**Kick-off: steel crawler track undercarriage, 5 t payload**

A rental firm wants one undercarriage under its small drilling rigs and site carriers. Hirers drive these over rubble and clay, reverse into banks and rarely report damage. The firm's yard does all the maintenance. We plan 300 units a year.

**Work**
- Carry 5,000 kg on the mounting feet, including moments when half the laden machine stands on one ridge.
- Travel at 2 km/h. Climb a 50% grade fully laden, and stay parked on it when oil pressure is lost.
- Mean ground pressure, laden: 130 kPa at most.
- A stone caught in a track must not break anything.
- No wheel may need lubricating between track overhauls. Track lengthening of 2% must be taken up on site, from outside, by one person.

**Limits**
- Length 2,800 mm, width 1,450 mm, both for trailers. Height 650 mm, where the host's deck overhangs the tracks.
- Mass 1,400 kg.
- Ground clearance of 190 mm over the middle 700 mm between the tracks.
- Four tie-down points, 2.5 t each.

**Given by the host machine**
- Four feet, centres 1,017 mm along and 750 mm across. Each takes four M16 bolts on 222 mm along by 74 mm across.
- Oil for each side: 220 bar and 45 L/min, with a case drain line and a 25 bar pilot line. There is no electrical supply.

**Cost**
Works cost should stay below EUR 9,000. Processes and suppliers are open. Say in the design review which choices serve this figure.

# The design

**1. What the hirer's ground asks for**

I allow 1,240 kg for the undercarriage, so the laden machine weighs 6,240 kg, or 61 kN.
- Grade of 50%: 61 × 0.447 = 27 kN, plus 10% rolling resistance, gives 33 kN of pull.
- Turning on the spot: 0.6 × 61 × 1.18 m / 4 = 10.8 kN m. Over a 1.06 m gauge that is 10 kN a side, plus 3 kN of rolling.
- Ridge: half the machine on one roller, 30 kN.
- Reversing at stall: both runs of a chain pull on its idler.

**2. Ground contact: five rollers, 230 mm shoes**

Five bottom rollers a side at 295 mm steps span 1,180 mm. Pressure is 61.2 / (2 × 0.23 × 1.18) = 113 kPa. Four rollers at that step give 150 kPa and fail. Six would make the undercarriage 2,795 mm long with the idlers fully out, 5 mm inside the limit. A 200 mm shoe gives 130 kPa, with no margin.

**3. The drive straddles the sprocket**

A hub drive with motor, brake and planetary gearing is 268 mm long. Wholly outboard of the sprocket it makes the machine at least 1,596 mm wide. Wholly inboard it enters the clear middle. Set through the sprocket, it ends 3 mm outside the shoes and stays outside the middle 700 mm.

Each drive is rated at 4,700 N m. At the 208 mm pitch radius that is 22.6 kN, or 45 kN for two, against 33 needed. At 160 degrees a second and 1,283 mm of track a turn, speed is 2.05 km/h.

The sprocket has 19 teeth and every second one engages. The odd count changes the working teeth each turn; with 20, the same ten would do all the work. A 25-tooth wheel, raised to keep its gap to the ground, reaches about 667 mm high and cuts the pull to 35 kN.

**4. An idler that yields to stones but not to reverse**

Reverse stall loads the idler with 2 × 22.6 = 45 kN. A rigid screw adjuster would hold that, but a stone would then load the chain and shafts without limit. A spring must be preloaded above 45 kN.

The tunnel in the frame is 138 mm high, which admits a 125 mm spring. Alone it gives 35 kN. A second spring nested inside brings the preload to 47 kN at 417 N/mm. A shoulder on the tie rod stops the recoil at 40 mm, where the force is 47 + 0.417 × 40 = 64 kN.

The rod's rear end is the 50 mm ram of a grease cylinder. At 64 kN the grease stands at 64,000 / 1,963 mm² = 326 bar; the cylinder is rated for 370. The ram moves 70 mm out for wear and 25 mm back for fitting the chain.

The fixed idler shaft sees 32 kN × 46 mm / 4,140 mm³ = 356 MPa on the stop, hence 42CrMo4.

**5. Wheels that need no greasing**

Bottom rollers and idlers turn on bronze bushes in oil, behind floating face seals. On the ridge a bush bears 15,000 / (35 × 34) = 13 MPa. The 6005 ball bearings of the carrier rollers have a static rating of about 6.5 kN and would dent here.

Welded saddles carry the bottom rollers on their 72 mm collars, at 15,000 / (72 × 7.8) = 27 MPa. The M16 bolts only retain them.

**6. Side frames welded from the inside out**

Each frame is a box 200 mm wide, made from two folded 8 mm halves. A single U-shaped fold would leave only its 184 mm mouth for welding in rails and diaphragms. Two halves lie open until these are in.

With 30 kN midway between the beams, the walls see 7.6 kN m / 165 cm³ = 46 MPa through the roller holes. Walls of 12 mm would add about 70 kg for no need.

The drive hangs on a 20 mm plate beside the sprocket. With the springs on their stop, 64 kN × 75 mm = 4.8 kN m. On the plate's 227 × 20 mm root that is 317 MPa, too close to the yield of about 345. Two 15 mm gussets brace the root, and webs behind the end plate lead the moment into the walls.

**7. Beams under the host's feet**

Two 150 × 100 × 8 tubes carry the pads near their ends. Bending is 12.3 kN × 155 mm = 1.9 kN m, or 16 MPa. Gussets at the corners resist one track pulling against the other.

**8. Chain**

The pitch is 135 mm, with 38 links a side. Pins of 22 mm see 32 kN / (2 × 380 mm²) = 42 MPa in shear on the recoil stop. Seals and thrust rings sit in each joint. One headed master pin opens the chain.

**Making**
- Frame plates, pads, gussets, sprocket discs: S355, laser-cut. Wall halves are folded and guards rolled. Drive seats are machined after welding, which distorts them.
- Slide blocks: S355, laser-cut and milled.
- Beams and guide rails: sawn S355.
- Links: 42CrMo4, forged, milled, rails hardened. At 22,800 of each hand a year, dies pay.
- Roller shells: C45, forged and turned.
- Idlers and sprocket rims: cast 42CrMo4, machined and hardened. Yokes: cast ductile iron.
- Roller and idler shafts, pins, chain bushings, collars, carrier shells: turned, then ground where they run or press.
- Bronze bushes, carrier shafts and caps, cylinder parts: turned. The ram is also ground and chromed.
- Springs: coiled hot, ground at the ends, peened and preset.

**Bought parts**

Travel drives, shoes, seals, thrust rings, 6005 bearings, lashing rings, valves and fasteners. Each drive has two case drains, so one type suits both sides.

**Hoses**

Two G1/2 working hoses a side leave through the motor guard's open side. The G1/4 drain and brake hoses pass a slot in the end plate.

**Assembly**
1. Weld the inner parts into the open halves, close the boxes on gauge bars, and add seats, drive plates and guards.
2. Join the frames with beams, gussets and pads. Machine the drive seats and paint.
3. Build and fill the wheels.
4. Compress the springs in a press, run on the nut and pin it. Add gland, cylinder and idler, then slide the unit in from the front.
5. Bolt up rollers, drives and sprockets.
6. Wind on the chains, drive in the master pins and pump in grease.

**Service**

Grease goes in through a window in the outer wall. With the chain open and the valve out, idler and tensioner draw out forwards together. Gland and seals come off with the springs still held.

**Check**
- Payload 5,000 kg: met by calculation for the sections above and the roller shafts, at 15 kN × 44 mm / 4,140 mm³ = 159 MPa of C45's 305; proof load to be tested.
- Feet: met, 1,017 × 750 mm, each tapped for four M16 on 222 × 74 mm.
- Speed: 2.05 km/h if 5% of the oil leaks past, under 2 if 8% does; the drive's maker must state the leakage.
- Grade: met, 45 kN against 33, where the ground gives grip.
- Parking: 5 kN of brake spring × 0.1 × 4 faces × 50 mm × 50:1 gives 5,000 N m a side, or 48 kN against 27. To be tested.
- Pilot line: met, 2.5 N/mm² × 2,450 mm² = 6.1 kN against 5 kN of brake spring. No electricity needed.
- Ground pressure: met, 113 kPa of 130.
- Caught stone: to be tested. A packed sprocket needs an estimated 39 mm of the 40 mm recoil. Past the stop nothing limits the load; what a larger stone does must be worked out.
- Lubrication: no greasing points on the wheels; seal life to be tested.
- Take-up: met, 2 × 70 / 5,130 = 2.7% against 2%, by one person with a grease gun at the window.
- Length: met, 2,430 mm new and 2,500 with the idlers fully out, of 2,800.
- Width: met, 1,313 mm over the lashing clips with the rings hanging, and 1,443 mm with rings on both sides pulled straight out. Rings 5 mm longer would reach 1,443 + 2 × 5 = 1,453 mm, 3 over the limit.
- Height: met, 570 mm of 650.
- Clearance: met, 215 mm under the beams against 190.
- Mass: the pieces add up to an estimated 1,240 kg, below 1,400; to be weighed.
- Tie-down: rings met, four of 3 t against 2.5; the 8 mm wall under them is still to be calculated.
- Cost: not costed, open until the drives and forgings are quoted. Laser-cut frames, catalogue shoes and one drive type for both sides serve it.

Still open:
- The inner spring reaches about 1,180 MPa on the stop with curvature counted, two thirds of its wire's strength. It depends on presetting. Its fatigue life isn't worked out yet.
- At the drive's brief peak of 5,200 N m, the idler yields about 7 mm. The preload is only 4% above the pull at stall, and spring steel with a shear modulus of 78.5 GPa would bring it down to about 45 kN, so the free lengths must be raised to suit, and each spring pack must be measured in the press.
- The end plates reach 50 mm inboard of the shoes and hang 95 mm above the ground. The rental firm must say if its rubble allows that.
- The idler shaft's oil hole crosses it where the bending is greatest. The shaft must be pressed in with the hole upright, away from the stretched side, by a mark that isn't in the model yet, and needs a fatigue test.
- The upper end webs are welded to the inner wall only, as the box closes over them. The end plate and the frame's top must carry the rest of their moment. That, and the braced root's stress, must be calculated before release.

design.py (build123d, millimetres) builds the pieces and their assembly, and ends with product, the parts list, where each made piece names the folder of its shop programs. Its other words: bodies: what moves as one, the first standing still; joins: how the copies of a body hold; joints: a tree, each at 0 in the pose drawn; stops: copies that meet at the end of a range; loops: pins that close a linkage; couples: gears, screws, belts and cables; followers: pushed along until they touch; springs: their two ends; order: each copy with the way it comes from, and how far; show: about six seconds of the product at work; carries: the load of its use; yearly: how many are made in a year; spec: the ratings, loads, sizes and flows of such a product; drives: what moves each axis; tools: tool points with their payload. Part 1 of 3:

FILE: design.py
"""Steel crawler track undercarriage, 3 to 5 t class.

X runs from the idlers to the sprockets, whose axis is x = 0; the left track lies at -Y.
Round pieces are built about their own Z, which points outboard when fitted.
"""

import functools
import math

from build123d import *


# ---- layout
GAUGE = 1060
SPROCKET_Z = 283
IDLER_X, IDLER_Z = -1913, 285
ROLLER_X, ROLLER_STEP, ROLLERS = -400, 295, 5
CARRIER_X, CARRIER_Z = -950, 440
ROLLER_XS = [ROLLER_X - k * ROLLER_STEP for k in range(ROLLERS)]
SIDES = {"left": -1, "right": 1}

# ---- chain; a link's X runs from its pin to its bushing, Y out to the shoe, Z across the track
PITCH, LINKS = 135, 38
PIN_D, PIN_HALF, PIN_PRESS = 22, 59, 0.08
MASTER_PRESS, MASTER_HEAD_D, MASTER_HEAD, MASTER_TAIL = 0.04, 28, 4, 66
LOCK_PIN_D, LOCK_PIN_L, LOCK_PIN_AT = 4, 32, 61
BUSHING_D, BUSHING_BORE, BUSHING_HALF, BUSHING_EDGE = 35, 22.5, 39.5, 0.8  # its ends stand 1.5 deep in the next link's counterbores, as a labyrinth
SEAL_SEAT_D, SEAL_SEAT_TOP, SEAL_LIP = 37, 43.5, (29.5, 32.5)
THRUST_RING_D, CHAIN_FLOAT = 27, 0.15  # the rings take the side load, so the seals stay squeezed by 0.85 to 1.15
MASTER_SPACER_T = 2
MASTER_BUSHING_HALF = BUSHING_HALF - MASTER_SPACER_T
SHOE_FACE, RAIL = 33, 37
LINK_IN, LINK_MID, LINK_OUT, LINK_RELIEF = 18, 37, 56, 1
PIN_EYE_R, BUSHING_EYE_R, RAIL_TAIL = 25, 27, 12
PAD_FROM, PAD_TO = 25, 110
BOSS_D, BOSS_TOP = 36, 58.5
SWING_R, OFFSET_R, JAW_HALF = 40.5, 54, 28
NUT_SEAT, WINDOW_W, WINDOW_H, WINDOW_R = 21, 20, 24, 1  # the window stops the nut turning, and keeps it within the bolt's reach
POCKET_TOP, POCKET_H, POCKET_DRAFT, POCKET_R = 20, 42, 7, 3
OUTER_POCKET, OUTER_WEB = (26, 130), 43
INNER_POCKET, INNER_WEB = (24, 104), 30
BOLT_BOSS_R, BOLT_BOSS_FROM = 15, 16
FORGE_DRAFT, LINK_STOCK = 5, 3
SHOE_BOLTS = [(45, 47), (90, 35)]
SHOE_BOLT_D, SHOE_BOLT_PITCH, SHOE_BOLT_HOLE, SHOE_BOLT_L = 12, 1.25, 12.5, 33
TRACK_HEAD_W, TRACK_NUT_W, TRACK_NUT_H = 19, 18, 12
SHOE_W, SHOE_T, GROUSER_H = 230, 6, 14
GROUSERS = [(17, 11), (67.5, 8), (118, 9)]
GROUSER_FLANK = 3
SHOE_LIP, SHOE_TIP = -16, 139
MUD_SLOTS, MUD_SLOT_W = [56, 36], 18
SHOE_BACK = SHOE_FACE + SHOE_T
PIN_Z = SHOE_BACK + GROUSER_H
SEAT_ANGLE = {"left": 82, "right": 87}
RUN_PLAY, SAG, FOLD_IN, FOLD_BACK = 0.1, 6, 42, 6

# ---- sprocket
TEETH, TOOTH_W, TIP_R = 19, 30, 215
LINK_ANGLE = 720 / TEETH
PITCH_R = PITCH / 2 / math.sin(math.radians(LINK_ANGLE / 2))
SEAT_PLAY, FLANK_ANGLE, CAST_DRAFT = 1.5, 32, 2
RIM_NECK_R, RIM_NECK_W = 172, 22
DISC_D, DISC_T = 312, 15

# ---- travel drive; its Z is the distance outboard of the track's middle
BOLT_PATTERN = [120 * k + a for k in range(3) for a in (-20, 0, 20, 60)]
DRUM_D, COVER_Z, DRUM_END = 236, 102, 118
HUB_PILOT_D, HUB_PILOT_L, HUB_LEAD, DISC_LEAD = 240, 13, 4, 1  # the sprocket passes the painted drum with 2 a side, and centres on this bare land
COVER_SPIGOT_D, COVER_SPIGOT_BORE, COVER_SPIGOT_L = 190, 178, 3.5
HUB_PCD, HUB_CLOCK, HUB_FLANGE_D, HUB_FLANGE_T = 268, 27, 296, 16
COVER_PCD, COVER_SCREWS, COVER_CLOCK = 216, 12, 8
PLUG_PCD, PLUG_ANGLES = 160, (143, 53, -37)
PILOT_D, MOUNT_PCD, MOUNT_CLOCK, MOUNT_Z, MOUNT_FLANGE_D, MOUNT_FLANGE_T = 190, 225, 60, -67, 250, 20
PORT_FACE, VALVE_BASE, VALVE_END = -90, -104, -150
BLOCK_FRONT, WORK_PORTS, BRAKE_PORT, PORT_Z = -36, (-8, 32), -40, -129
DRAIN_AT, DRAIN_BOSS_H, DRAIN_ANGLES = 78, 12, {"left": 55, "right": -48}  # every drive has both drains; each side uses the one that lies on top
VALVE_PLUGS, VALVE_SCREW_AT, VALVE_SCREW_ANGLES = [(20, -36), (48, -26), (52, 20), (24, 48)], 78, (-178, 2, 80, 130, -125)
DOWEL_D, PLATE_DOWEL_AT, SWASH_DOWEL_AT = 6, 39, 36
M12_HOLE, DRIVE_PLAY = 13.5, 0.1
DRIVE_SCREWS = {"Sprocket screw": 35, "Drive screw": 40}  # lengths
WASHERS = {12: ((24, 2.5), (21, 2.5)), 16: ((30, 3), (27, 3.5))}  # diameter and thickness of the plain and the spring washer
MODULE, RING_TEETH, SUN_TEETH, PLANET_TEETH = 2, 90, (12, 18), (39, 36)
STAGE_Z, PLANET_PIN_D, PLANETS = ((79, 97), (28, 66)), (22, 34), 3
SPINDLE_D, MAIN_BEARING_D, MAIN_BEARING_W, MAIN_BEARING_Z = 140, 175, 18, (-32, -6)
HUB_SEAL_D, HUB_SEAL_Z = 200, -46
NOSE_FROM, NOSE_TO, MOTOR_SHAFT_D, LIP_SEAL_W, THRUST_PLATE_D = 6, 26, 20, 7, 130
PISTONS, PISTON_D, PISTON_PCD, PISTON_L, SWASH_ANGLE, SWASH_Z = 9, 16, 62, 44, 16, -12
BARREL_D, BARREL_FROM, BARREL_TO = 88, -84, -38
BRAKE_D, BRAKE_Z, BRAKE_DISC_T = 116, -48, 2.4
BRAKE_BORES, BRAKE_STEP, BRAKE_CHAMBER, BRAKE_SEAL_W = (136, 124), -70, 3, 3  # 25 bar lifts the piston against 5 kN of spring
BRAKE_LUGS, BRAKE_LUG_W, BARREL_ROOT_D, BARREL_SPLINE_W, SPLINE_PLAY = 6, 10, 82, 20, 0.1
RELEASE_AT, RELEASE_ANGLE, RELEASE_D, DRAIN_D = 76, -105, 4, 6
SUN_SPLINE, SUN_SPLINE_L, NUT_LOCK_D = (12.5, 15, 6, 3.5), 16, 5
BRAKE_PACK = BRAKE_Z - 5 * BRAKE_DISC_T
ORBITS = [MODULE * (s + p) / 2 for s, p in zip(SUN_TEETH, PLANET_TEETH)]
CARRIER_RATIO = -RING_TEETH / SUN_TEETH[1]
MOTOR_RATIO = CARRIER_RATIO - (1 - CARRIER_RATIO) * RING_TEETH / SUN_TEETH[0]

# ---- side frame
FRAME_FRONT, FRAME_REAR = -1985, -275
FRAME_HALF, FRAME_TOP, FRAME_BOTTOM, WALL, BEND_R = 100, 362, 95, 8, 10
INSIDE, CEILING = FRAME_HALF - WALL, FRAME_TOP - WALL
FORK_HALF, FORK_END, FORK_R, FORK_PLATE_HALF, FORK_PLATE_END = 52, -1660, 25, 86, -1570
CHIN_L, CHIN_H = 70, 40
SEAM_AT = 25  # the halves meet so far inboard, which keeps the weld's root off the spring's crown
SERVICE_X, SERVICE_Z, SERVICE_W, SERVICE_H = -1125, 280, 100, 58
SERVICE_HOLE_AT, SERVICE_THREAD = 70, 8
SERVICE_HOLES = [(SERVICE_X + way * SERVICE_HOLE_AT, SERVICE_Z) for way in (-1, 1)]
ROLLER_HOLE = 17.5
END_T, END_INBOARD, END_NOTCH_HALF, END_NOTCH_TOP, END_NOTCH_R = 20, 165, 70, 150, 20
HOSE_AT, HOSE_W, HOSE_L = (130, 235), 36, 90
DRIVE_PLATE_T, DRIVE_PLATE_R, GUARD_SLOPES, GUARD_W = 20, 150, (22, 4), 100
DRIVE_SEAT_D, DRIVE_SEAT_DEPTH = MOUNT_FLANGE_D + 4, 2
TAB_ZS, TAB_W, TAB_PLAY = (200, 300), 40, 0.4
DRIVE_PLATE_FACE = MOUNT_Z + DRIVE_SEAT_DEPTH
ROOT_T, ROOT_ZS, END_WEB_L = 15, (160, 315), 50  # gussets at the drive plate's root, and webs behind the end plate in line with them
LOWER_GUSSET, LOWER_GUSSET_THROAT, LOWER_GUSSET_R, UPPER_GUSSET = (165, 125), (40, 32), 80, (80, 50)  # along the drive plate, and along the end plate
ROLLER_SEAT_W, ROLLER_SEAT_T, ROLLER_SEAT_TOP, ROLLER_SEAT_HORN, ROLLER_SEAT_PLAY, ROLLER_SEAT_LEAD = 100, 10, 54, 12, 0.5, 4
RIB_BOTTOM, RIB_CORNER, BULKHEAD_T = 205, 14, 20
DIAPHRAGM_T, DIAPHRAGM_R, DIAPHRAGM_HORN, DIAPHRAGM_FOOT = 15, 70, 30, 40
FLOOR_TOP = 2 * IDLER_Z - CEILING
DRAIN_XS, DRAIN_L, DRAIN_W = (-1310, -1100), 140, 90
GUIDE_W, GUIDE_H, GUIDE_L, GUIDE_PLAY = 25, 20, FORK_PLATE_END - FRAME_FRONT, 1
BRACKET_W, BRACKET_T, BRACKET_R, BRACKET_TOP, BRACKET_FOOT, BRACKET_AT = 92, 20, 26, 25, 22, 71
LASHING_XS, LASHING_Z, LASHING_OUT = (-530, -1570), 300, 11
RING_BAR, RING_W, RING_L, CLIP_W = 15, 56, 73, 36  # pulled straight out on both sides, the rings stay within the trailer's width

# ---- cross beams
BEAM_XS, BEAM_W, BEAM_H, BEAM_R, BEAM_TOP = (-458, -1475), 150, 100, 14, 315
BEAM_L = GAUGE - 2 * FRAME_HALF
PAD_L, PAD_W, PAD_T, PAD_HOLES, PAD_THREAD = 275, 110, 16, (222, 74), 16
GUSSET_ALONG, GUSSET_ACROSS = 85, 75
RIB_XS = BEAM_XS[0] + BEAM_W / 2 - WALL, BEAM_XS[0] - BEAM_W / 2  # behind the rear beam's webs
DIAPHRAGM_XS = [BEAM_XS[1] + way * (BEAM_W - WALL) / 2 for way in (1, -1)]  # behind the front beam's webs

# ---- the bearing that bottom rollers and idlers share
JOURNAL_D, JOURNAL_PLAY, STUB_D = 35, 0.2, 30  # the bush closes as it is pressed in, and leaves 0.11 of that play
GROUND_PRESS, TURNED_PRESS, SLIP = 0.05, 0.09, 0.08
BUSH_D, BUSH_L, BUSH_FLANGE_D, BUSH_RELIEF_D, END_PLAY = 42, 34, 46, 37, 0.2
CUP_D, SEAL_BORE, SEAL_HALF_L = 62, 48, 11
COLLAR_D, COLLAR_GAP, COLLAR_BEVEL = 72, 1, 2
CUP_DEPTH, BUSH_FLANGE_T = SEAL_HALF_L - COLLAR_GAP / 2, 2 * SEAL_HALF_L - END_PLAY
PLUG_D, PLUG_PITCH, PLUG_L, PLUG_SUNK = 10, 1, 8, 1  # DIN 906
OIL_GROOVE_W, OIL_GROOVE_TO, OIL_SLOT_DEPTH = 4, 18.3, 2
CHAMBER_D, CHAMBER_LAND = 62, 2  # each wheel is filled for life, under vacuum, with 70 cm3 of SAE 30 oil

# ---- bottom roller
ROLLER_R, ROLLER_FLANGE_R, ROLLER_WAIST_R = 50, 61, 44
ROLLER_HALF, ROLLER_PLAY = 69, 0.2  # the bolts draw the walls in by this play; the weight goes through the seats
ROLLER_END = INSIDE - ROLLER_PLAY
COLLAR_T = ROLLER_END - ROLLER_HALF - COLLAR_GAP
TREAD_FROM, TREAD_TO = 17, 57.5
ROLLER_Z = PIN_Z + RAIL + ROLLER_R + RUN_PLAY
ROLLER_BOLT_D, ROLLER_BOLT_L, ROLLER_THREAD_L, ROLLER_DRILL_L = 16, 40, 29, 35

# ---- carrier roller
CARRIER_R, CARRIER_FLANGE_R, CARRIER_WAIST_R, CARRIER_HALF = 40, 48, 34, 68
CARRIER_RECESS_D, CARRIER_RECESS, CARRIER_SHAFT_END = 68, 4, 110
CENTRE_HOLE_D = 8
CARRIER_RING_D, CARRIER_END = 72, CARRIER_HALF + 2
BEARING_BORE, BEARING_D, BEARING_W, CARRIER_BEARINGS = 25, 47, 12, (-44, 44)  # 6005
CARRIER_SEAT_D, CARRIER_LAND_D, CARRIER_FLAT = BEARING_D - 0.02, 42, 13  # seat N7
CASSETTE_W, SLEEVE_T = 10, 1
SPACER_D, SPACER_BORE, SPACER_EDGE = 30, 26, 0.3
SET_BOLT_D, SET_BOLT_L, SET_NUT_H, END_THREAD_L, END_DRILL_L = 10, 20, 5, 21, 26
CAP_D, CAP_T, CAP_PLUG_L, CAP_BOSS_D, CAP_BOSS_H = 66, 2, 7, 30, 4

# ---- idler
IDLER_R, IDLER_RIM_HALF, IDLER_RIM_IN = 165, 48, 150
RIDGE_R, RIDGE_HALF = 182, 16
IDLER_WEB, IDLER_HUB_R = 14, 45
IDLER_HOLES, IDLER_HOLE_D, IDLER_HOLE_AT, IDLER_CLOCK = 3, 56, 97, 85
BLOCK_T, BLOCK_AHEAD, BLOCK_BEHIND, BLOCK_CORNER, ARM_H, BLOCK_PLAY = 25, 45, 85, 6, 48, 1
BLOCK_H = CEILING - FLOOR_TOP - 2 * (GUIDE_H + GUIDE_PLAY)
BLOCK_OUT = INSIDE - BLOCK_PLAY
BLOCK_MID = BLOCK_OUT - BLOCK_T / 2
IDLER_HALF = BLOCK_OUT - BLOCK_T - COLLAR_GAP
OIL_WAY_D = 6

# ---- tensioner, along X on the idler's height
YOKE_T, YOKE_D, YOKE_W, YOKE_H, YOKE_CORNER, YOKE_STOCK = 25, 122, 181, 66, 6, 3
YOKE_SCREW_D, YOKE_SCREW_L, YOKE_SCREW_AT, YOKE_HOLE, YOKE_SPOT_D, YOKE_SPOT = 8, 30, 14, 9, 15, 7
ARM_L, ARM_THREAD_L, ARM_DRILL_D, ARM_DRILL_L = 262, 16, 6.8, 21
STEP_D, STEP_L, SPIGOT_D, SPIGOT_L = 73, 8, 40, 18
# Two nested springs of opposite hand, 417 N/mm: 47 kN as fitted, against the 45 of both runs of the chain at the drive's stall, and 64 kN on the stop
SPRING_D, SPRING_WIRE, SPRING_COILS, SPRING_FITTED, SPRING_FREE = 125, 25, 12.5, 435, 544  # 6.5 clear of floor and top, 7.5 of the diaphragms
INNER_SPRING_D, INNER_WIRE, INNER_COILS, INNER_FITTED, INNER_FREE = 70, 14, 22.5, SPRING_FITTED - 2 * STEP_L, 542
SEAT_D, SEAT_T, RECOIL = SPRING_D, 16, 40  # the chain rides over a packed sprocket at a recoil of 39
SLACKEN, TAKE_UP = 25, 70  # the ram's stroke from a new chain: in to fit the chain, out for 2.7 % of wear
ROD_D, ROD_BODY_D, ROD_HOLE, ROD_END, ROD_THREAD_L = 24, 38, 25, 35, 43  # two full pitches stand past the nut
ROD_NUT_AF, ROD_NUT_H, ROD_NUT_HEX_H, CROWN_D, CROWN_SLOT = 36, 27, 19, 34, 5.5  # DIN 935
SPLIT_PIN_D, SPLIT_PIN_SHANK, SPLIT_PIN_EYE, SPLIT_PIN_L, SPLIT_PIN_AT = 5, 4.6, 9, 45, 22.5  # ISO 1234
RAM_D, RAM_PLAY, RAM_LEAD, RAM_SPARE, HEAD_L, HEAD_FLAT = 50, 0.05, 4, 3, 12, 26.5
HEAD_THREAD_D, HEAD_PITCH, HEAD_RELIEF, HEAD_LOCK_D, HEAD_LOCK_L = 36, 1.5, 3, 5, 8
GLAND_D, GLAND_L, GLAND_FLANGE, GLAND_BORE, GLAND_LAND_D, GLAND_LAND_L = 92, 40, 10, 50.4, 76, 10
GLAND_THREAD_D, GLAND_PITCH, THREAD_RELIEF = 72, 2, 4
WIPER_LIP_D, WIPER_GROOVE, SEAL_GROOVE, BAND_GROOVE = 55, (58, 2, 7), (60, 10, 18), (53, 24, 33.7)  # diameter, from, to; ISO 6195, 5597 and 10766
O_RING_BORE, O_RING_CORD, O_RING_GROOVE = 72, 2.5, (72.1, 13.5, 18.3)
BACK_UP_T = 1.4  # lies on the O-ring's dry side, and shuts the gap round the gland's land
BACK_UP_TO = O_RING_GROOVE[1] + BACK_UP_T
BAND_WRAP, SPANNER_AT, SPANNER_D = 354, 38, 6
CYLINDER_D, CYLINDER_BORE, CYLINDER_HEAD_L, CYLINDER_BASE = 76, 58, 60, 23
CYLINDER_L = GLAND_L - GLAND_FLANGE + TAKE_UP + HEAD_L + SLACKEN + CYLINDER_BASE
LOCATOR_L, LOCATOR_FLAT, LOCATOR_PLAY, LOCATOR_NOSE = 32, 12, 1, 12
VALVE_AT, VALVE_D, VALVE_PITCH, VALVE_STEM, VALVE_FLAT, VALVE_FLAT_W = CYLINDER_L - 45, 14, 1.5, 14, 44, 26
VALVE_SEAL_D, VALVE_SEAL_T = 22, 1.5
YOKE_X = IDLER_X + ARM_L
SPRING_X = YOKE_X + YOKE_T
SEAT_X = SPRING_X + SPRING_FITTED
GLAND_X = SEAT_X + SEAT_T + SLACKEN + RAM_SPARE
BULKHEAD_X = GLAND_X + GLAND_FLANGE + CYLINDER_L


def polar(r, degrees, about=(0, 0)):
    return about[0] + r * math.cos(math.radians(degrees)), about[1] + r * math.sin(math.radians(degrees))


def section(points, rounds=(), plane=Plane.XZ):
    """A sketch through points; rounds: (corner's index, radius). On XZ it is the half section (radius, z) of a round piece."""
    with BuildSketch() as sketch:
        with BuildLine():
            Polyline(*points, close=True)
        make_face()
        for k, radius in rounds:
            fillet(sketch.vertices().sort_by_distance((*points[k], 0))[0], radius)
    return plane * sketch.sketch


def both_ends(half):
    """A half section that is the same on both sides of z = 0."""
    return half + [(r, -z) for r, z in reversed(half)]


def tube(bore, outside, z0, z1, edge=0.0):
    """The half section of a ring with broken edges."""
    a, b = bore / 2, outside / 2
    if not edge:
        return section([(a, z0), (b, z0), (b, z1), (a, z1)])
    return section([(a, z0 + edge), (a + edge, z0), (b - edge, z0), (b, z0 + edge), (b, z1 - edge), (b - edge, z1), (a + edge, z1), (a, z1 - edge)])


def drilled(*steps):
    """A hole as a tool body from z = 0 down: steps of (diameter, depth), ending in the drill's point."""
    points, top = [(0, 0)], 0
    for d, depth in steps:
        points += [(d / 2, -top), (d / 2, -depth)]
        top = depth
    with BuildPart() as hole:
        revolve(section(points + [(0, -top - steps[-1][0] / 2 / math.tan(math.radians(70)))]), Axis.Z)
    return hole.part


def bolt_circle(pcd, clock):
    return [polar(pcd / 2, clock + a) for a in BOLT_PATTERN]


# ======== side frames and cross beams


def fork_slot():
    """The idler's room in the top and the floor; the frame's front is x = 0."""
    with BuildSketch() as slot:
        RectangleRounded(2 * (FORK_END - FRAME_FRONT), 2 * FORK_HALF, FORK_R)
    return slot.sketch


CHIN = [(FRAME_FRONT, FRAME_BOTTOM), (FRAME_FRONT + CHIN_L, FRAME_BOTTOM), (FRAME_FRONT, FRAME_BOTTOM + CHIN_H)]  # the shoes pass here when the idler is right back


def frame_half(hand, outer):  # weld beads are left off all through the frame
    """One wall and its share of the top, on the side hand of the track's middle. The outer one is tapped for a cover over its window."""
    seam = -SEAM_AT if outer else SEAM_AT
    corners = [(seam, FRAME_TOP), (FRAME_HALF, FRAME_TOP), (FRAME_HALF, FRAME_BOTTOM), (INSIDE, FRAME_BOTTOM), (INSIDE, CEILING), (seam, CEILING)]
    with BuildPart() as half:
        angle = section([(hand * y, z) for y, z in corners], [(1, BEND_R + WALL), (4, BEND_R)], Plane.YZ.offset(FRAME_FRONT))
        extrude(angle, FRAME_REAR - FRAME_FRONT, dir=(1, 0, 0))
        extrude(Pos(FRAME_FRONT, 0, CEILING) * fork_slot(), WALL, mode=Mode.SUBTRACT)
        with BuildSketch(Plane.XZ):
            Polygon(*CHIN, align=None)
            with Locations([(x, ROLLER_Z) for x in ROLLER_XS]):
                Circle(ROLLER_HOLE / 2)
            if outer:
                with Locations((SERVICE_X, SERVICE_Z)):
                    RectangleRounded(SERVICE_W, SERVICE_H, WALL)
                with Locations(SERVICE_HOLES):
                    Circle(SERVICE_THREAD / 2)
        extrude(amount=FRAME_HALF, both=True, mode=Mode.SUBTRACT)
    return half.part


def make_left_outer_half():
    return frame_half(-1, outer=True)


def make_left_inner_half():
    return frame_half(1, outer=False)


def make_right_outer_half():
    return frame_half(1, outer=True)


def make_right_inner_half():
    return frame_half(-1, outer=False)


def make_fork_plate():
    slot = fork_slot()
    with BuildPart() as plate:
        with BuildSketch():
            Rectangle(FORK_PLATE_END - FRAME_FRONT, 2 * FORK_PLATE_HALF, align=(Align.MIN, Align.CENTER))
            add(slot, mode=Mode.SUBTRACT)
        extrude(amount=WALL)
    return plate.part


def make_end_plate():
    """X points inboard, Y is the height over the floor."""
    with BuildPart() as plate:
        with BuildSketch():
            with Locations((-FRAME_HALF, FRAME_BOTTOM)):
                Rectangle(FRAME_HALF + END_INBOARD, FRAME_TOP - FRAME_BOTTOM, align=Align.MIN)
            with Locations((0, FRAME_BOTTOM)):
                RectangleRounded(2 * END_NOTCH_HALF, 2 * (END_NOTCH_TOP - FRAME_BOTTOM), END_NOTCH_R, mode=Mode.SUBTRACT)
            with Locations(HOSE_AT):
                SlotOverall(HOSE_L, HOSE_W, rotation=90, mode=Mode.SUBTRACT)
            with Locations([(DRIVE_PLATE_T / 2 - DRIVE_PLATE_FACE, z) for z in TAB_ZS]):
                Rectangle(DRIVE_PLATE_T + TAB_PLAY, TAB_W + TAB_PLAY, mode=Mode.SUBTRACT)
        extrude(amount=END_T)
    return plate.part


def guard_leg(k, corner):
    """Length of the guard's upper (0) or lower (1) leg, from its tangent point until the corner at that radius meets the end plate."""
    slope = math.radians(GUARD_SLOPES[k])
    return (-(FRAME_REAR + END_T) + (-1, 1)[k] * corner * math.sin(slope)) / math.cos(slope)


def guard_path(radius, legs):
    """Upper end, upper tangent point, rearmost point, lower tangent point and lower end of the guard's line at that radius."""
    upper, lower = polar(radius, 90 + GUARD_SLOPES[0]), polar(radius, GUARD_SLOPES[1] - 90)
    return polar(-legs[0], GUARD_SLOPES[0], upper), upper, (radius, 0), lower, polar(-legs[1], GUARD_SLOPES[1], lower)


GUARD_LEGS = guard_leg(0, DRIVE_PLATE_R + WALL), guard_leg(1, DRIVE_PLATE_R)


def make_left_drive_plate():
    """Z runs outboard from its inner face; two tabs place it in the end plate."""
    a, b, c, d, e = guard_path(DRIVE_PLATE_R, [guard_leg(k, DRIVE_PLATE_R) for k in (0, 1)])
    with BuildPart() as plate:
        with BuildSketch():
            with BuildLine():
                Polyline(d, e, a, b)
                ThreePointArc(b, c, d)
            make_face()
            with Locations([(FRAME_REAR + END_T / 2, z - SPROCKET_Z) for z in TAB_ZS]):
                Rectangle(END_T, TAB_W)
            Circle(PILOT_D / 2, mode=Mode.SUBTRACT)
            with Locations(bolt_circle(MOUNT_PCD, MOUNT_CLOCK)):
                Circle(M12_HOLE / 2, mode=Mode.SUBTRACT)
        extrude(amount=DRIVE_PLATE_T)
        with Locations((0, 0, DRIVE_PLATE_T)):
            Cylinder(DRIVE_SEAT_D / 2, 2 * DRIVE_SEAT_DEPTH, mode=Mode.SUBTRACT)
        chamfer(plate.edges().filter_by(GeomType.CIRCLE).filter_by(lambda edge: abs(edge.radius - PILOT_D / 2) < 0.01).sort_by(Axis.Z)[-1], 1)
    return plate.part


def make_right_drive_plate():
    left = make_left_drive_plate()
    with BuildPart() as plate:
        add(mirror(left, Plane.XY, mode=Mode.PRIVATE))
    return plate.part


def make_motor_guard():
    inner, outer = guard_path(DRIVE_PLATE_R, GUARD_LEGS), guard_path(DRIVE_PLATE_R + WALL, GUARD_LEGS)
    with BuildPart() as guard:
        with BuildSketch():
            with BuildLine():
                Polyline(inner[1], inner[0], outer[0], outer[1])
                ThreePointArc(*outer[1:4])
                Polyline(outer[3], outer[4], inner[4], inner[3])
                ThreePointArc(*inner[1:4])
            make_face()
        extrude(amount=GUARD_W)
    return guard.part


def gusset_outline(along, across, *throat):
    """Two legs with blunt tips, and a corner that clears the weld between them."""
    nose = WALL
    return [(nose, 0), (along, 0), (along, nose), *throat, (nose, across), (0, across), (0, nose)]


def make_lower_drive_gusset():
    """X runs along the drive plate, Y outboard along the end plate; its hollow edge passes the sprocket's teeth."""
    with BuildPart() as gusset:
        extrude(section(gusset_outline(*LOWER_GUSSET, LOWER_GUSSET_THROAT), [(3, LOWER_GUSSET_R)], Plane.XY), ROOT_T, dir=(0, 0, 1))
    return gusset.part


def make_upper_drive_gusset():
    with BuildPart() as gusset:
        extrude(section(gusset_outline(*UPPER_GUSSET), plane=Plane.XY), ROOT_T, dir=(0, 0, 1))
    return gusset.part


def make_end_web():
    """Lies level behind the end plate, and leads a gusset's moment into the walls."""
    with BuildPart() as web:
        half = [(0, INSIDE - WALL), (-WALL, INSIDE), (-END_WEB_L, INSIDE)]
        extrude(section(both_ends(half), plane=Plane.XY), ROOT_T, dir=(0, 0, 1))
    return web.part


def make_roller_seat():
    """Welded inside a wall on a gauge bar; its crown bears on the roller's collar, and its horns hold it fore and aft."""
    side, gap, lead = ROLLER_SEAT_W / 2, (COLLAR_D + ROLLER_SEAT_PLAY) / 2, ROLLER_SEAT_LEAD
    centre, foot = -ROLLER_SEAT_PLAY / 2, -ROLLER_SEAT_HORN
    horn = [(gap, centre), (gap, foot + 2 * lead), (gap + lead, foot), (side, foot), (side, ROLLER_SEAT_TOP)]
    with BuildPart() as seat:
        with BuildSketch():
            with BuildLine():
                Polyline(*horn, *((-x, y) for x, y in reversed(horn)))
                CenterArc((0, centre), gap, 0, 180)
            make_face()
        extrude(amount=ROLLER_SEAT_T)
    return seat.part


def rib_outline():
    """Fills the frame's section above the rollers; Y is the height over the floor."""
    right = [(INSIDE, RIB_BOTTOM), (INSIDE, CEILING - RIB_CORNER), (INSIDE - RIB_CORNER, CEILING)]
    return section(right + [(-x, y) for x, y in reversed(right)], plane=Plane.XY)


def make_rib():
    with BuildPart() as rib:
        extrude(rib_outline(), WALL, dir=(0, 0, 1))
    return rib.part


def make_diaphragm():
    """Half of a ring round the recoil spring; its foot stands through a notch in the floor, and is welded from below."""
    foot = INSIDE - DIAPHRAGM_FOOT
    with BuildPart() as diaphragm:
        with BuildSketch():
            Polygon((DIAPHRAGM_HORN, FLOOR_TOP), (foot, FLOOR_TOP), (foot, RIB_BOTTOM), (INSIDE, RIB_BOTTOM), (INSIDE, CEILING - RIB_CORNER), (INSIDE - RIB_CORNER, CEILING), (DIAPHRAGM_HORN, CEILING), align=None)
            with Locations((0, IDLER_Z)):
                Circle(DIAPHRAGM_R, mode=Mode.SUBTRACT)
        extrude(amount=DIAPHRAGM_T)
    return diaphragm.part


def make_bulkhead():
    with BuildPart() as plate:
        extrude(rib_outline(), BULKHEAD_T, dir=(0, 0, 1))
        with BuildSketch():
            with Locations((0, IDLER_Z)):
                Circle((STUB_D + LOCATOR_PLAY) / 2)
                Rectangle(2 * LOCATOR_FLAT + LOCATOR_PLAY, 2 * STUB_D, mode=Mode.INTERSECT)
        extrude(amount=BULKHEAD_T, mode=Mode.SUBTRACT)
    return plate.part


def make_floor_plate():
    """Closes the box under the spring, and runs on as the lower flange of each cheek of the fork."""
    slot = fork_slot()
    with BuildPart() as plate:
        with BuildSketch():
            Rectangle(BULKHEAD_X - FRAME_FRONT, 2 * INSIDE, align=(Align.MIN, Align.CENTER))
            add(slot, mode=Mode.SUBTRACT)
            with Locations([(x - FRAME_FRONT, way * INSIDE) for x in DIAPHRAGM_XS for way in (1, -1)]):
                Rectangle(DIAPHRAGM_T + TAB_PLAY, 2 * DIAPHRAGM_FOOT + TAB_PLAY, mode=Mode.SUBTRACT)
            with Locations([(x - FRAME_FRONT, 0) for x in DRAIN_XS]):
                SlotOverall(DRAIN_L, DRAIN_W, mode=Mode.SUBTRACT)
        extrude(amount=WALL)
    return plate.part


def make_guide_rail():
    """Lies flat on the top or the floor, which bears its load; its seam runs along the fork's slot, clear of the slideway."""
    with BuildPart() as rail:
        with BuildSketch(Plane.YZ):
            Rectangle(GUIDE_W, GUIDE_H)
        extrude(amount=GUIDE_L)
    return rail.part


def make_carrier_bracket():
    foot, side = FRAME_TOP - CARRIER_Z, BRACKET_W / 2
    with BuildPart() as bracket:
        with BuildSketch():
            with BuildLine():
                Polyline((-side, foot + BRACKET_FOOT), (-side, foot), (side, foot), (side, foot + BRACKET_FOOT))
                TangentArc((BRACKET_R, 0), (side, foot + BRACKET_FOOT), tangent=(0, -1))
                TangentArc((-BRACKET_R, 0), (-side, foot + BRACKET_FOOT), tangent=(0, -1))
                CenterArc((0, 0), BRACKET_R, 0, 180)
            make_face()
            Circle(STUB_D / 2, mode=Mode.SUBTRACT)
            with Locations((0, BRACKET_TOP)):
                Rectangle(BRACKET_W, BRACKET_R, align=(Align.CENTER, Align.MIN), mode=Mode.SUBTRACT)
        extrude(amount=BRACKET_T)
        with Locations(Plane((0, 0, BRACKET_T / 2), z_dir=(0, 1, 0))):
            Cylinder(SET_BOLT_D / 2, 2 * BRACKET_R, align=(Align.CENTER, Align.CENTER, Align.MIN), mode=Mode.SUBTRACT)
    return bracket.part


def make_cross_beam():
    with BuildPart() as beam:
        with BuildSketch(Plane.XZ):
            RectangleRounded(BEAM_W, BEAM_H, BEAM_R)
            RectangleRounded(BEAM_W - 2 * WALL, BEAM_H - 2 * WALL, BEAM_R - WALL, mode=Mode.SUBTRACT)
        extrude(amount=BEAM_L / 2, both=True)
    return beam.part


def make_mounting_pad():
    with BuildPart() as pad:
        with BuildSketch():
            RectangleRounded(PAD_L, PAD_W, 3)
            with GridLocations(*PAD_HOLES, 2, 2):
                Circle(PAD_THREAD / 2, mode=Mode.SUBTRACT)
        extrude(amount=PAD_T)
    return pad.part


def make_gusset():
    with BuildPart() as gusset:
        extrude(section(gusset_outline(GUSSET_ALONG, GUSSET_ACROSS), plane=Plane.XY), WALL, dir=(0, 0, 1))
    return gusset.part


def make_lashing_clip():
    """X is the ring's axis, Z points away from the wall."""
    back = RING_BAR / 2 + 8
    with BuildPart() as clip:
        with BuildSketch(Plane.YZ) as side:
            with Locations((0, -LASHING_OUT)):
                Trapezoid(4 * back, back, 55, align=(Align.CENTER, Align.MIN))
            Circle(back)
            with Locations((0, -LASHING_OUT)):
                Rectangle(5 * back, back, align=(Align.CENTER, Align.MAX), mode=Mode.SUBTRACT)
            Circle(RING_BAR / 2 + 0.3, mode=Mode.SUBTRACT)
        extrude(amount=CLIP_W / 2, both=True)
    return clip.part


def make_lashing_ring():
    side = RING_W / 2
    with BuildPart() as ring:
        with BuildLine() as line:
            FilletPolyline((-side, side - RING_L), (-side, 0), (side, 0), (side, side - RING_L), radius=10)
            ThreePointArc((side, side - RING_L), (0, -RING_L), (-side, side - RING_L))
        with BuildSketch(Plane((side, side - RING_L, 0), z_dir=(0, 1, 0))):
            Circle(RING_BAR / 2)
        sweep(path=line.wire())
    return ring.part


# ======== chain


def link_outline():
    """The forging's outline on its parting, with stock on the rail and the shoe face."""
    rail, pad, eye = -RAIL - LINK_STOCK, SHOE_FACE + LINK_STOCK, (PITCH, 0)
    with BuildSketch() as outline:
        with BuildLine():
            Polyline(polar(PIN_EYE_R, 205), (-RAIL_TAIL, rail), (PITCH + RAIL_TAIL, rail), polar(BUSHING_EYE_R, -28, eye))
            ThreePointArc(polar(BUSHING_EYE_R, -28, eye), polar(BUSHING_EYE_R, 50, eye), polar(BUSHING_EYE_R, 128, eye))
            Polyline(polar(BUSHING_EYE_R, 128, eye), (PAD_TO, pad), (PAD_FROM, pad), polar(PIN_EYE_R, 55))
            ThreePointArc(polar(PIN_EYE_R, 55), polar(PIN_EYE_R, 130), polar(PIN_EYE_R, 205))
        make_face()
        fillet(outline.vertices(), 4)
    return outline.sketch


def bolt_bosses():
    """The swellings round the shoe bolts, on the outer side of the parting."""
    with BuildPart() as bosses:
        with BuildSketch(Plane.XY.offset(LINK_MID)):
            with Locations((PAD_FROM, BOLT_BOSS_FROM)):
                Rectangle(PAD_TO - PAD_FROM, SHOE_FACE + LINK_STOCK - BOLT_BOSS_FROM, align=Align.MIN)
        extrude(amount=2 * BOLT_BOSS_R, taper=FORGE_DRAFT)
        with BuildSketch(Plane.XZ):
            with Locations(SHOE_BOLTS):
                Circle(BOLT_BOSS_R)
        extrude(amount=-PITCH, mode=Mode.INTERSECT)
    return bosses.part


def link_pocket(ends, web, to):
    """The hollow between the eyes, from the web's face out to that height."""
    with BuildPart() as pocket:
        with BuildSketch(Plane.XY.offset(to)):
            with Locations((sum(ends) / 2, POCKET_TOP - POCKET_H / 2)):
                SlotOverall(ends[1] - ends[0], POCKET_H)
        extrude(amount=web - to, taper=POCKET_DRAFT)
        fillet(pocket.edges().group_by(Axis.Z)[0 if web < to else -1], POCKET_R)
    return pocket.part


@functools.cache
def link_forging():
    """The link's body: the pin's eye lies outside the parting, the bushing's eye inside it."""
    parting, bosses = Plane.XY.offset(LINK_MID), bolt_bosses()
    pockets = link_pocket(OUTER_POCKET, OUTER_WEB, SHOE_BOLTS[0][1] + BOLT_BOSS_R), link_pocket(INNER_POCKET, INNER_WEB, LINK_IN)
    with BuildPart() as link:
        extrude(parting * link_outline(), LINK_OUT - LINK_MID, dir=(0, 0, 1), taper=FORGE_DRAFT)
        extrude(parting * link_outline(), LINK_IN - LINK_MID, taper=FORGE_DRAFT)
        with Locations((PITCH, 0, LINK_MID)):
            Cone(SWING_R, OFFSET_R, LINK_OUT - LINK_MID, align=(Align.CENTER, Align.CENTER, Align.MIN), mode=Mode.SUBTRACT)
        with BuildSketch(parting):
            with Locations((PITCH, 0)):
                Rectangle(2 * JAW_HALF, PITCH)
        extrude(amount=LINK_OUT - LINK_MID, taper=-2 * FORGE_DRAFT, mode=Mode.SUBTRACT)
        with Locations((0, 0, LINK_IN)):
            Cone(OFFSET_R, SWING_R, LINK_MID - LINK_IN, align=(Align.CENTER, Align.CENTER, Align.MIN), mode=Mode.SUBTRACT)
        with Locations((0, 0, LINK_OUT)):
            Cone(BOSS_D / 2, BOSS_D / 2 - 2, BOSS_TOP - LINK_OUT, align=(Align.CENTER, Align.CENTER, Align.MIN))
        add(bosses)
        add(pockets, mode=Mode.SUBTRACT)
    return link.part


@functools.cache
def make_left_link():
    body = link_forging()
    with BuildPart() as link:
        add(body)
        with Locations((PITCH / 2, (SHOE_FACE - RAIL) / 2, LINK_MID)):
            Box(2 * PITCH, SHOE_FACE + RAIL, PITCH, mode=Mode.INTERSECT)
        with BuildSketch():
            Circle(PIN_D / 2)
            with Locations((PITCH, 0)):
                Circle(BUSHING_D / 2)
            with Locations([(x, NUT_SEAT - WINDOW_H / 2) for x, _ in SHOE_BOLTS]):
                RectangleRounded(WINDOW_W, WINDOW_H, WINDOW_R)
        extrude(amount=PITCH, mode=Mode.SUBTRACT)
        with Locations((0, 0, LINK_MID)):
            Cylinder(SWING_R, 2 * LINK_RELIEF, mode=Mode.SUBTRACT)
            Cylinder(SEAL_SEAT_D / 2, 2 * (SEAL_SEAT_TOP - LINK_MID), mode=Mode.SUBTRACT)
        Box(2 * JAW_HALF, PITCH, 2 * (LINK_MID + LINK_RELIEF), mode=Mode.SUBTRACT)
        with BuildSketch(Plane.XZ.offset(-SHOE_FACE)):
            with Locations(SHOE_BOLTS):
                Circle(SHOE_BOLT_HOLE / 2)
        extrude(amount=SHOE_FACE - NUT_SEAT + WINDOW_R, mode=Mode.SUBTRACT)
    return link.part


def make_right_link():
    left = make_left_link()
    with BuildPart() as link:
        add(mirror(left, Plane.XY, mode=Mode.PRIVATE))
    return link.part


PIN_R = (PIN_D + PIN_PRESS) / 2
PIN_SECTION = both_ends([(PIN_R, PIN_HALF - 2), (PIN_R - 1, PIN_HALF), (0, PIN_HALF)])
MASTER_R = (PIN_D + MASTER_PRESS) / 2
MASTER_SECTION = [(0, -MASTER_TAIL), (MASTER_R - 1, -MASTER_TAIL), (MASTER_R, 1 - MASTER_TAIL), (MASTER_R, BOSS_TOP), (MASTER_HEAD_D / 2, BOSS_TOP),
                  (MASTER_HEAD_D / 2, BOSS_TOP + MASTER_HEAD - 1), (MASTER_HEAD_D / 2 - 1, BOSS_TOP + MASTER_HEAD), (0, BOSS_TOP + MASTER_HEAD)]


def make_track_pin():
    with BuildPart() as pin:
        revolve(section(PIN_SECTION), Axis.Z)
    return pin.part


def make_master_pin():
    with BuildPart() as pin:
        revolve(section(MASTER_SECTION), Axis.Z)
        with Locations((0, 0, -LOCK_PIN_AT)):
            Cylinder(LOCK_PIN_D / 2, 2 * PIN_D, rotation=(0, 90, 0), mode=Mode.SUBTRACT)
    return pin.part


def chain_bushing(half):
    with BuildPart() as bushing:
        revolve(tube(BUSHING_BORE, BUSHING_D + PIN_PRESS, -half, half, BUSHING_EDGE), Axis.Z)
    return bushing.part


def make_track_bushing():
    return chain_bushing(BUSHING_HALF)


def make_master_bushing():
    """Short enough to slide between the master link's eyes; two spacers in their counterbores make up its length."""
    return chain_bushing(MASTER_BUSHING_HALF)


def make_chain_seal():  # 5 thick when free, and drawn as the bushing's end squeezes its lip, to 4
    bore, rim, root = THRUST_RING_D / 2 + 0.5, SEAL_SEAT_D / 2, BUSHING_HALF + 1.5
    with BuildPart() as seal:
        revolve(section([(bore, SEAL_SEAT_TOP), (bore, root), *((d / 2, BUSHING_HALF) for d in SEAL_LIP), (rim, root), (rim, SEAL_SEAT_TOP)]), Axis.Z)
    return seal.part


def shoe_under():
    """The shoe's inner face from the leading lip, which tucks under the shoe before it, to the trailing tip."""
    return [(SHOE_LIP + 2, SHOE_FACE - 4), (-2, SHOE_FACE), (PAD_TO + 2, SHOE_FACE), (PITCH - 11, SHOE_BACK + 0.5), (SHOE_TIP, SHOE_BACK + 3.5)]


def shoe_section():
    over = [(SHOE_LIP + 2.5, SHOE_BACK - 4.5), (-3, SHOE_BACK)]
    for x, top in GROUSERS:
        over += [(x - top / 2 - GROUSER_FLANK, SHOE_BACK), (x - top / 2, PIN_Z), (x + top / 2, PIN_Z), (x + top / 2 + GROUSER_FLANK, SHOE_BACK)]
    over[-1:] = [(over[-2][0] + GROUSER_FLANK, PIN_Z - 5), (SHOE_TIP - 1, PIN_Z - 6)]
    roots = [(k, 3) for k in (2, 5, 6, 9, 10)]
    crests = [(k, 1.5) for k in (3, 4, 7, 8, 11, 12)] + [(13, 2.5)]
    return section(over + shoe_under()[::-1], roots + crests, Plane.XY)


def make_shoe():
    """The catalogue shoe for this pitch: a length of rolled triple-grouser bar 154 x 6, with grousers of 14, and its holes punched."""
    with BuildPart() as shoe:
        extrude(shoe_section(), SHOE_W / 2, both=True)
        with BuildSketch(Plane.XZ.offset(-SHOE_FACE)):
            for (x, z), length in zip(SHOE_BOLTS, MUD_SLOTS):
                with Locations((x, 0)):
                    SlotOverall(length, MUD_SLOT_W, rotation=90)
                with Locations((x, z), (x, -z)):
                    Circle(SHOE_BOLT_HOLE / 2)
        extrude(amount=-2 * SHOE_T, mode=Mode.SUBTRACT)
    return shoe.part


def make_track_bolt():
    with BuildPart() as bolt:
        with BuildSketch():
            RegularPolygon(TRACK_HEAD_W / 2, 6, major_radius=False)
        extrude(amount=7)
        with BuildSketch(Plane.XY.offset(7)):
            RegularPolygon(TRACK_HEAD_W / 2, 6, major_radius=False)
        extrude(amount=3, taper=50)
        Cylinder(SHOE_BOLT_D / 2, SHOE_BOLT_L, align=(Align.CENTER, Align.CENTER, Align.MAX))
    return bolt.part


def make_track_nut():
    with BuildPart() as nut:
        with BuildSketch():
            Rectangle(TRACK_NUT_W, TRACK_NUT_W)
        extrude(amount=TRACK_NUT_H)
        chamfer(nut.edges().group_by(Axis.Z)[-1], WINDOW_R)
        Hole(SHOE_BOLT_D / 2)
    return nut.part


# ======== sprocket


def sprocket_outline():
    """Tooth gaps that seat a bushing, the first on +X."""
    seat_r = BUSHING_D / 2 + SEAT_PLAY
    centre = (PITCH_R + SEAT_PLAY - 0.4, 0)
    foot = polar(seat_r, 90 + FLANK_ANGLE, centre)
    way = polar(1, FLANK_ANGLE)
    along = foot[0] * way[0] + foot[1] * way[1]
    tip = polar(math.sqrt(along**2 + TIP_R**2 - math.hypot(*foot) ** 2) - along, FLANK_ANGLE, foot)
    gap = [(tip[0], -tip[1]), (foot[0], -foot[1]), (centre[0] - seat_r, 0), foot, tip]
    gaps = [[polar(math.hypot(x, y), math.degrees(math.atan2(y, x)) + 360 * k / TEETH) for x, y in gap] for k in range(TEETH)]
    edges = [edge for (a, b, c, d, e), following in zip(gaps, gaps[1:] + gaps[:1])
             for edge in (Edge.make_line(a, b), Edge.make_three_point_arc(b, c, d), Edge.make_line(d, e), Edge.make_line(e, following[0]))]
    with BuildSketch() as outline:
        add(Face(Wire(edges)))
        fillet([v for v in outline.vertices() if math.hypot(v.X, v.Y) > TIP_R - 1], 4)
    return outline.sketch


@functools.cache
def sprocket_casting(bore):
    half, neck = TOOTH_W / 2, RIM_NECK_W / 2
    draft = neck * math.tan(math.radians(CAST_DRAFT))
    with BuildPart() as rim:
        extrude(sprocket_outline(), half, both=True, taper=CAST_DRAFT)
        faces = both_ends([(bore / 2 + draft, neck), (RIM_NECK_R, neck), (RIM_NECK_R + 10, half), (PITCH_R - 8, half), (TIP_R + 2, half - 3)])
        revolve(section(faces + [(bore / 2, 0)]), Axis.Z, mode=Mode.INTERSECT)
    return rim.part


def make_sprocket_rim():
    casting = sprocket_casting(DISC_D - 6)
    with BuildPart() as rim:
        add(casting)
        Cylinder(DISC_D / 2, TOOTH_W, mode=Mode.SUBTRACT)
    return rim.part


def make_sprocket_disc():
    """Suits the standard rim to the pilot and bolt circle of the drive that is fitted."""
    with BuildPart() as disc:
        with BuildSketch():
            Circle((DISC_D - DRIVE_PLAY) / 2)
            Circle(HUB_PILOT_D / 2, mode=Mode.SUBTRACT)
            with Locations(bolt_circle(HUB_PCD, HUB_CLOCK)):
                Circle(M12_HOLE / 2, mode=Mode.SUBTRACT)
        extrude(amount=DISC_T)
        chamfer(disc.edges().filter_by(GeomType.CIRCLE).filter_by(lambda edge: abs(edge.radius - HUB_PILOT_D / 2) < 0.01).sort_by(Axis.Z)[0], DISC_LEAD)
    return disc.part


# ======== travel drive, bought complete


def gear_outline(teeth, backlash=0.3, out=0.8, depth=1.1):
    """Stub teeth of 20 degrees, the first on +X; a negative backlash gives the gaps of a ring gear."""
    r = MODULE * teeth / 2
    base = r * math.cos(math.radians(20))
    involute = lambda at: math.tan(math.acos(min(base / at, 1))) - math.acos(min(base / at, 1))
    half = lambda at: math.degrees((math.pi * MODULE / 2 - backlash) / (2 * r) + involute(r) - involute(at))
    radii = (r - depth * MODULE, r, r + out * MODULE)
    flanks = [[polar(at, 360 * k / teeth + way * half(at)) for at in radii[::-way]] for k in range(teeth) for way in (-1, 1)]
    edges = [edge for flank, following in zip(flanks, flanks[1:] + flanks[:1]) for edge in (Edge.make_three_point_arc(*flank), Edge.make_line(flank[2], following[0]))]
    with BuildSketch() as outline:
        add(Face(Wire(edges)))
    return outline.sketch

def planet_places(stage):
    return [polar(ORBITS[stage], 360 * k / PLANETS) for k in range(PLANETS)]


def splined(root, over, count, width, play=0.0):
    """The section of a round with straight splines, the first on +X."""
    with BuildSketch() as outline:
        with PolarLocations(over / 2, count):
            Rectangle(over - root / 2, width + play)
        Circle((over + play) / 2, mode=Mode.INTERSECT)
        Circle((root + play) / 2)
    return outline.sketch


def oil_way(d, points):
    """Drillings that meet at those points, as a tool body."""
    with BuildPart() as way:
        for a, b in zip(points, points[1:]):
            with Locations(Plane((Vector(a) + b) / 2, z_dir=Vector(b) - a)):
                Cylinder(d / 2, math.dist(a, b) + 0.6 * d)
            d -= 0.2
    return way.part


BASE_MID, CHAMBER_Z = (PORT_FACE + VALVE_BASE) / 2, BRAKE_STEP - BRAKE_CHAMBER / 2
RELEASE_TURN, RELEASE_RISER = polar(BRAKE_PORT / math.sin(math.radians(RELEASE_ANGLE)), RELEASE_ANGLE), polar(RELEASE_AT, RELEASE_ANGLE)
RELEASE_WAY = [(BLOCK_FRONT, BRAKE_PORT, PORT_Z), (*RELEASE_TURN, PORT_Z), (*RELEASE_TURN, BASE_MID), (*RELEASE_RISER, BASE_MID), (*RELEASE_RISER, CHAMBER_Z),
               (*polar(BRAKE_BORES[0] / 2 - 1, RELEASE_ANGLE), CHAMBER_Z)]
DRAIN_WAYS = [[(*polar(r, angle), z) for r, z in ((DRAIN_AT, VALVE_BASE), (DRAIN_AT, BASE_MID), (BARREL_D / 2 + DRAIN_D, BASE_MID), (BARREL_D / 2 + DRAIN_D, PORT_FACE))] for angle in DRAIN_ANGLES.values()]
DRAIN_PORTS = [Pos(*polar(DRAIN_AT, angle), VALVE_BASE - DRAIN_BOSS_H) * Rot(0, 0, angle) for angle in DRAIN_ANGLES.values()]
BRAKE_SPLINES, BARREL_SPLINES = (BRAKE_D, BRAKE_BORES[1], BRAKE_LUGS, BRAKE_LUG_W), (BARREL_ROOT_D, BARREL_D, PISTONS, BARREL_SPLINE_W)


def make_drive_spindle():
    """Motor case, mounting flange, bearing spindle and the fixed carrier of the second stage."""
    pilot, flange, back = (PILOT_D - DRIVE_PLAY) / 2, MOUNT_FLANGE_D / 2, MOUNT_Z + MOUNT_FLANGE_T
    large, small, release = BRAKE_BORES[0] / 2, BRAKE_BORES[1] / 2, oil_way(RELEASE_D, RELEASE_WAY)
    with BuildPart() as spindle:
        revolve(section([(large, PORT_FACE), (pilot - 1, PORT_FACE), (pilot, PORT_FACE + 1), (pilot, MOUNT_Z), (flange, MOUNT_Z), (flange, back),
                         (HUB_SEAL_D / 2, back), (HUB_SEAL_D / 2, HUB_SEAL_Z - 9), (HUB_SEAL_D / 2 - 14, HUB_SEAL_Z - 9), (HUB_SEAL_D / 2 - 14, back),
                         (SPINDLE_D / 2 + 5, back), (SPINDLE_D / 2 + 5, MAIN_BEARING_Z[0]), (SPINDLE_D / 2, MAIN_BEARING_Z[0]), (SPINDLE_D / 2, NOSE_TO),
                         (21, NOSE_TO), (21, NOSE_FROM), (BRAKE_D / 2 - 6, NOSE_FROM), (BRAKE_D / 2 - 6, BRAKE_Z), (BRAKE_D / 2, BRAKE_Z),
                         (BRAKE_D / 2, BRAKE_PACK), (small, BRAKE_PACK), (small, BRAKE_STEP), (large, BRAKE_STEP)]), Axis.Z)
        extrude(Plane.XY.offset(BRAKE_PACK) * splined(*BRAKE_SPLINES), BRAKE_Z - BRAKE_PACK, mode=Mode.SUBTRACT)
        add(release, mode=Mode.SUBTRACT)
        with Locations([(*at, NOSE_TO - 5) for at in planet_places(1)]):
            Cylinder(PLANET_PIN_D[1] / 2 + 4, STAGE_Z[1][0] - NOSE_TO + 4.8, align=(Align.CENTER, Align.CENTER, Align.MIN))
            Cylinder(PLANET_PIN_D[1] / 2 - 0.03, STAGE_Z[1][1] - NOSE_TO + 5, align=(Align.CENTER, Align.CENTER, Align.MIN))
        revolve(tube(SPINDLE_D, 2 * SPINDLE_D, NOSE_TO - 5, NOSE_TO), Axis.Z, mode=Mode.SUBTRACT)
        with BuildSketch(Plane.XY.offset(MOUNT_Z)):
            with Locations(bolt_circle(MOUNT_PCD, MOUNT_CLOCK)):
                Circle(6)
        extrude(amount=MOUNT_FLANGE_T, mode=Mode.SUBTRACT)
        with Locations([(*polar(VALVE_SCREW_AT, a), PORT_FACE) for a in VALVE_SCREW_ANGLES]):
            Cylinder(6, 40, mode=Mode.SUBTRACT)
        with Locations((0, SWASH_DOWEL_AT, NOSE_FROM), (0, -SWASH_DOWEL_AT, NOSE_FROM)):
            Cylinder(DOWEL_D, 12)
    return spindle.part


def spline(play=0.0):
    """Six straight splines on the motor shaft."""
    with BuildSketch(Plane.XY.offset(BARREL_FROM + 0.02)) as splines:
        Circle(MOTOR_SHAFT_D / 2)
        for angle in (0, 60, 120):
            Rectangle(MOTOR_SHAFT_D + 4 + play, 5 + play, rotation=angle)
    return splines.sketch


def make_valve_block():  # the counterbalance spool and the relief cartridges in its bosses are left undrawn
    """Two working ports G1/2, and G1/4 for the brake's release and the case's two drains, to ISO 228."""
    base, ways = Plane.XY.offset(VALVE_BASE), (oil_way(RELEASE_D, RELEASE_WAY), *(oil_way(DRAIN_D, way) for way in DRAIN_WAYS))
    with BuildPart() as block:
        revolve(section([(0, PORT_FACE), (PILOT_D / 2 - 2, PORT_FACE), (PILOT_D / 2 - 2, VALVE_BASE + 3), (PILOT_D / 2 - 5, VALVE_BASE), (0, VALVE_BASE)]), Axis.Z)
        with BuildSketch(base):
            with Locations((BLOCK_FRONT + 22, 6)):
                RectangleRounded(44, 116, 6)
        extrude(amount=VALVE_END - VALVE_BASE)
        with BuildSketch(base):
            with Locations((28, 6)):
                RectangleRounded(56, 92, 18)
        extrude(amount=VALVE_END - VALVE_BASE + 6)
        with BuildSketch(base):
            with Locations(VALVE_PLUGS):
                Circle(11)
        extrude(amount=VALVE_END - VALVE_BASE + 2)
        with Locations((14, -44, PORT_Z + 5)):
            Cylinder(18, 56, rotation=(90, 0, 0))
        with Locations((-19, -46, PORT_Z + 5)):
            Cylinder(13, 56, rotation=(90, 0, 0))
        with BuildSketch(base):
            for angle in (-150, -20, 25):
                with Locations(polar(66, angle)):
                    Rectangle(44, 10, rotation=angle)
            with Locations([polar(DRAIN_AT, angle) for angle in DRAIN_ANGLES.values()]):
                Circle(11)
        extrude(amount=-DRAIN_BOSS_H)
        with BuildSketch(Plane.XY.offset(VALVE_END + 2)):
            with Locations(VALVE_PLUGS):
                RegularPolygon(5, 6)
        extrude(amount=5, mode=Mode.SUBTRACT)
        with Locations((0, 0, PORT_FACE)):
            Cylinder(21, 24, mode=Mode.SUBTRACT)
            with Locations((PLATE_DOWEL_AT, 0), (-PLATE_DOWEL_AT, 0)):
                Cylinder(DOWEL_D / 2, 10)
            with Locations([polar(VALVE_SCREW_AT, a) for a in VALVE_SCREW_ANGLES]):
                Cylinder(6.5, 2 * (PORT_FACE - VALVE_BASE), mode=Mode.SUBTRACT)
        for y, d in ((WORK_PORTS[0], 21), (WORK_PORTS[1], 21), (BRAKE_PORT, 13)):
            with Locations((BLOCK_FRONT, y, PORT_Z)):
                Cylinder(d / 2, 28, rotation=(0, 90, 0), mode=Mode.SUBTRACT)
        for y, kidney in zip(WORK_PORTS, (-PISTON_PCD / 2, PISTON_PCD / 2)):
            with BuildSketch(Plane.XY.offset(PORT_Z - 4)):
                with BuildLine():
                    Polyline((BLOCK_FRONT + 10, y), (-14, y), (-2, kidney))
                trace(line_width=9)
            extrude(amount=9, mode=Mode.SUBTRACT)
            with Locations((0, kidney, PORT_Z - 5)):
                Cylinder(6, PORT_FACE - PORT_Z + 5, align=(Align.CENTER, Align.CENTER, Align.MIN), mode=Mode.SUBTRACT)
        with Locations(DRAIN_PORTS):
            Cylinder(6.5, 2 * DRAIN_BOSS_H, mode=Mode.SUBTRACT)
        add(ways, mode=Mode.SUBTRACT)
    return block.part


def port_plug(d, head):
    with BuildPart() as plug:
        revolve(section([(0, -10), (d / 2, -10), (d / 2, 0), (d / 2 + 3, 0), (d / 2 + 3, head - 1), (d / 2 + 2, head), (0, head)]), Axis.Z)
        with BuildSketch(Plane.XY.offset(head)):
            RegularPolygon(d / 4, 6)
        extrude(amount=-6, mode=Mode.SUBTRACT)
    return plug.part


def make_drain_cap():
    with BuildPart() as cap:
        with BuildSketch():
            RectangleRounded(22, 22, 3)
        extrude(amount=16)
        Cylinder(6.5, 10, align=(Align.CENTER, Align.CENTER, Align.MAX))
    return cap.part


def make_drive_drum():
    """Hub, sprocket flange and ring gear."""
    drum, pilot, flange, face, seat = DRUM_D / 2, (HUB_PILOT_D - DRIVE_PLAY) / 2, HUB_FLANGE_D / 2, -DISC_T / 2, MAIN_BEARING_D / 2
    back, land = face - HUB_FLANGE_T, (MAIN_BEARING_Z[0] + MAIN_BEARING_W, MAIN_BEARING_Z[1])
    with BuildPart() as hub:
        revolve(section([(HUB_SEAL_D / 2, HUB_SEAL_Z + 1), (drum - 5, HUB_SEAL_Z + 1), (drum - 5, back), (flange, back), (flange, face), (pilot, face), (pilot, face + HUB_PILOT_L), (drum, face + HUB_PILOT_L + HUB_LEAD),
                         (drum, COVER_Z - 0.8), (drum - 0.8, COVER_Z), (seat, COVER_Z), (seat, land[1]), (seat - 4, land[1]), (seat - 4, land[0]),
                         (seat, land[0]), (seat, HUB_SEAL_Z + 9), (HUB_SEAL_D / 2, HUB_SEAL_Z + 9)]), Axis.Z)
        extrude(Plane.XY.offset(NOSE_TO) * gear_outline(RING_TEETH, -0.3, 1.1, 0.8), COVER_Z - NOSE_TO, dir=(0, 0, 1), mode=Mode.SUBTRACT)
        revolve(tube(0, COVER_SPIGOT_D, COVER_Z - COVER_SPIGOT_L - 0.5, COVER_Z), Axis.Z, mode=Mode.SUBTRACT)
        with BuildSketch(Plane.XY.offset(face)):
            with Locations(bolt_circle(HUB_PCD, HUB_CLOCK)):
                Circle(6)
        extrude(amount=-HUB_FLANGE_T, mode=Mode.SUBTRACT)
        with BuildSketch(Plane.XY.offset(COVER_Z)):
            with PolarLocations(COVER_PCD / 2, COVER_SCREWS, COVER_CLOCK):
                Circle(4)
        extrude(amount=-18, mode=Mode.SUBTRACT)
    return hub.part
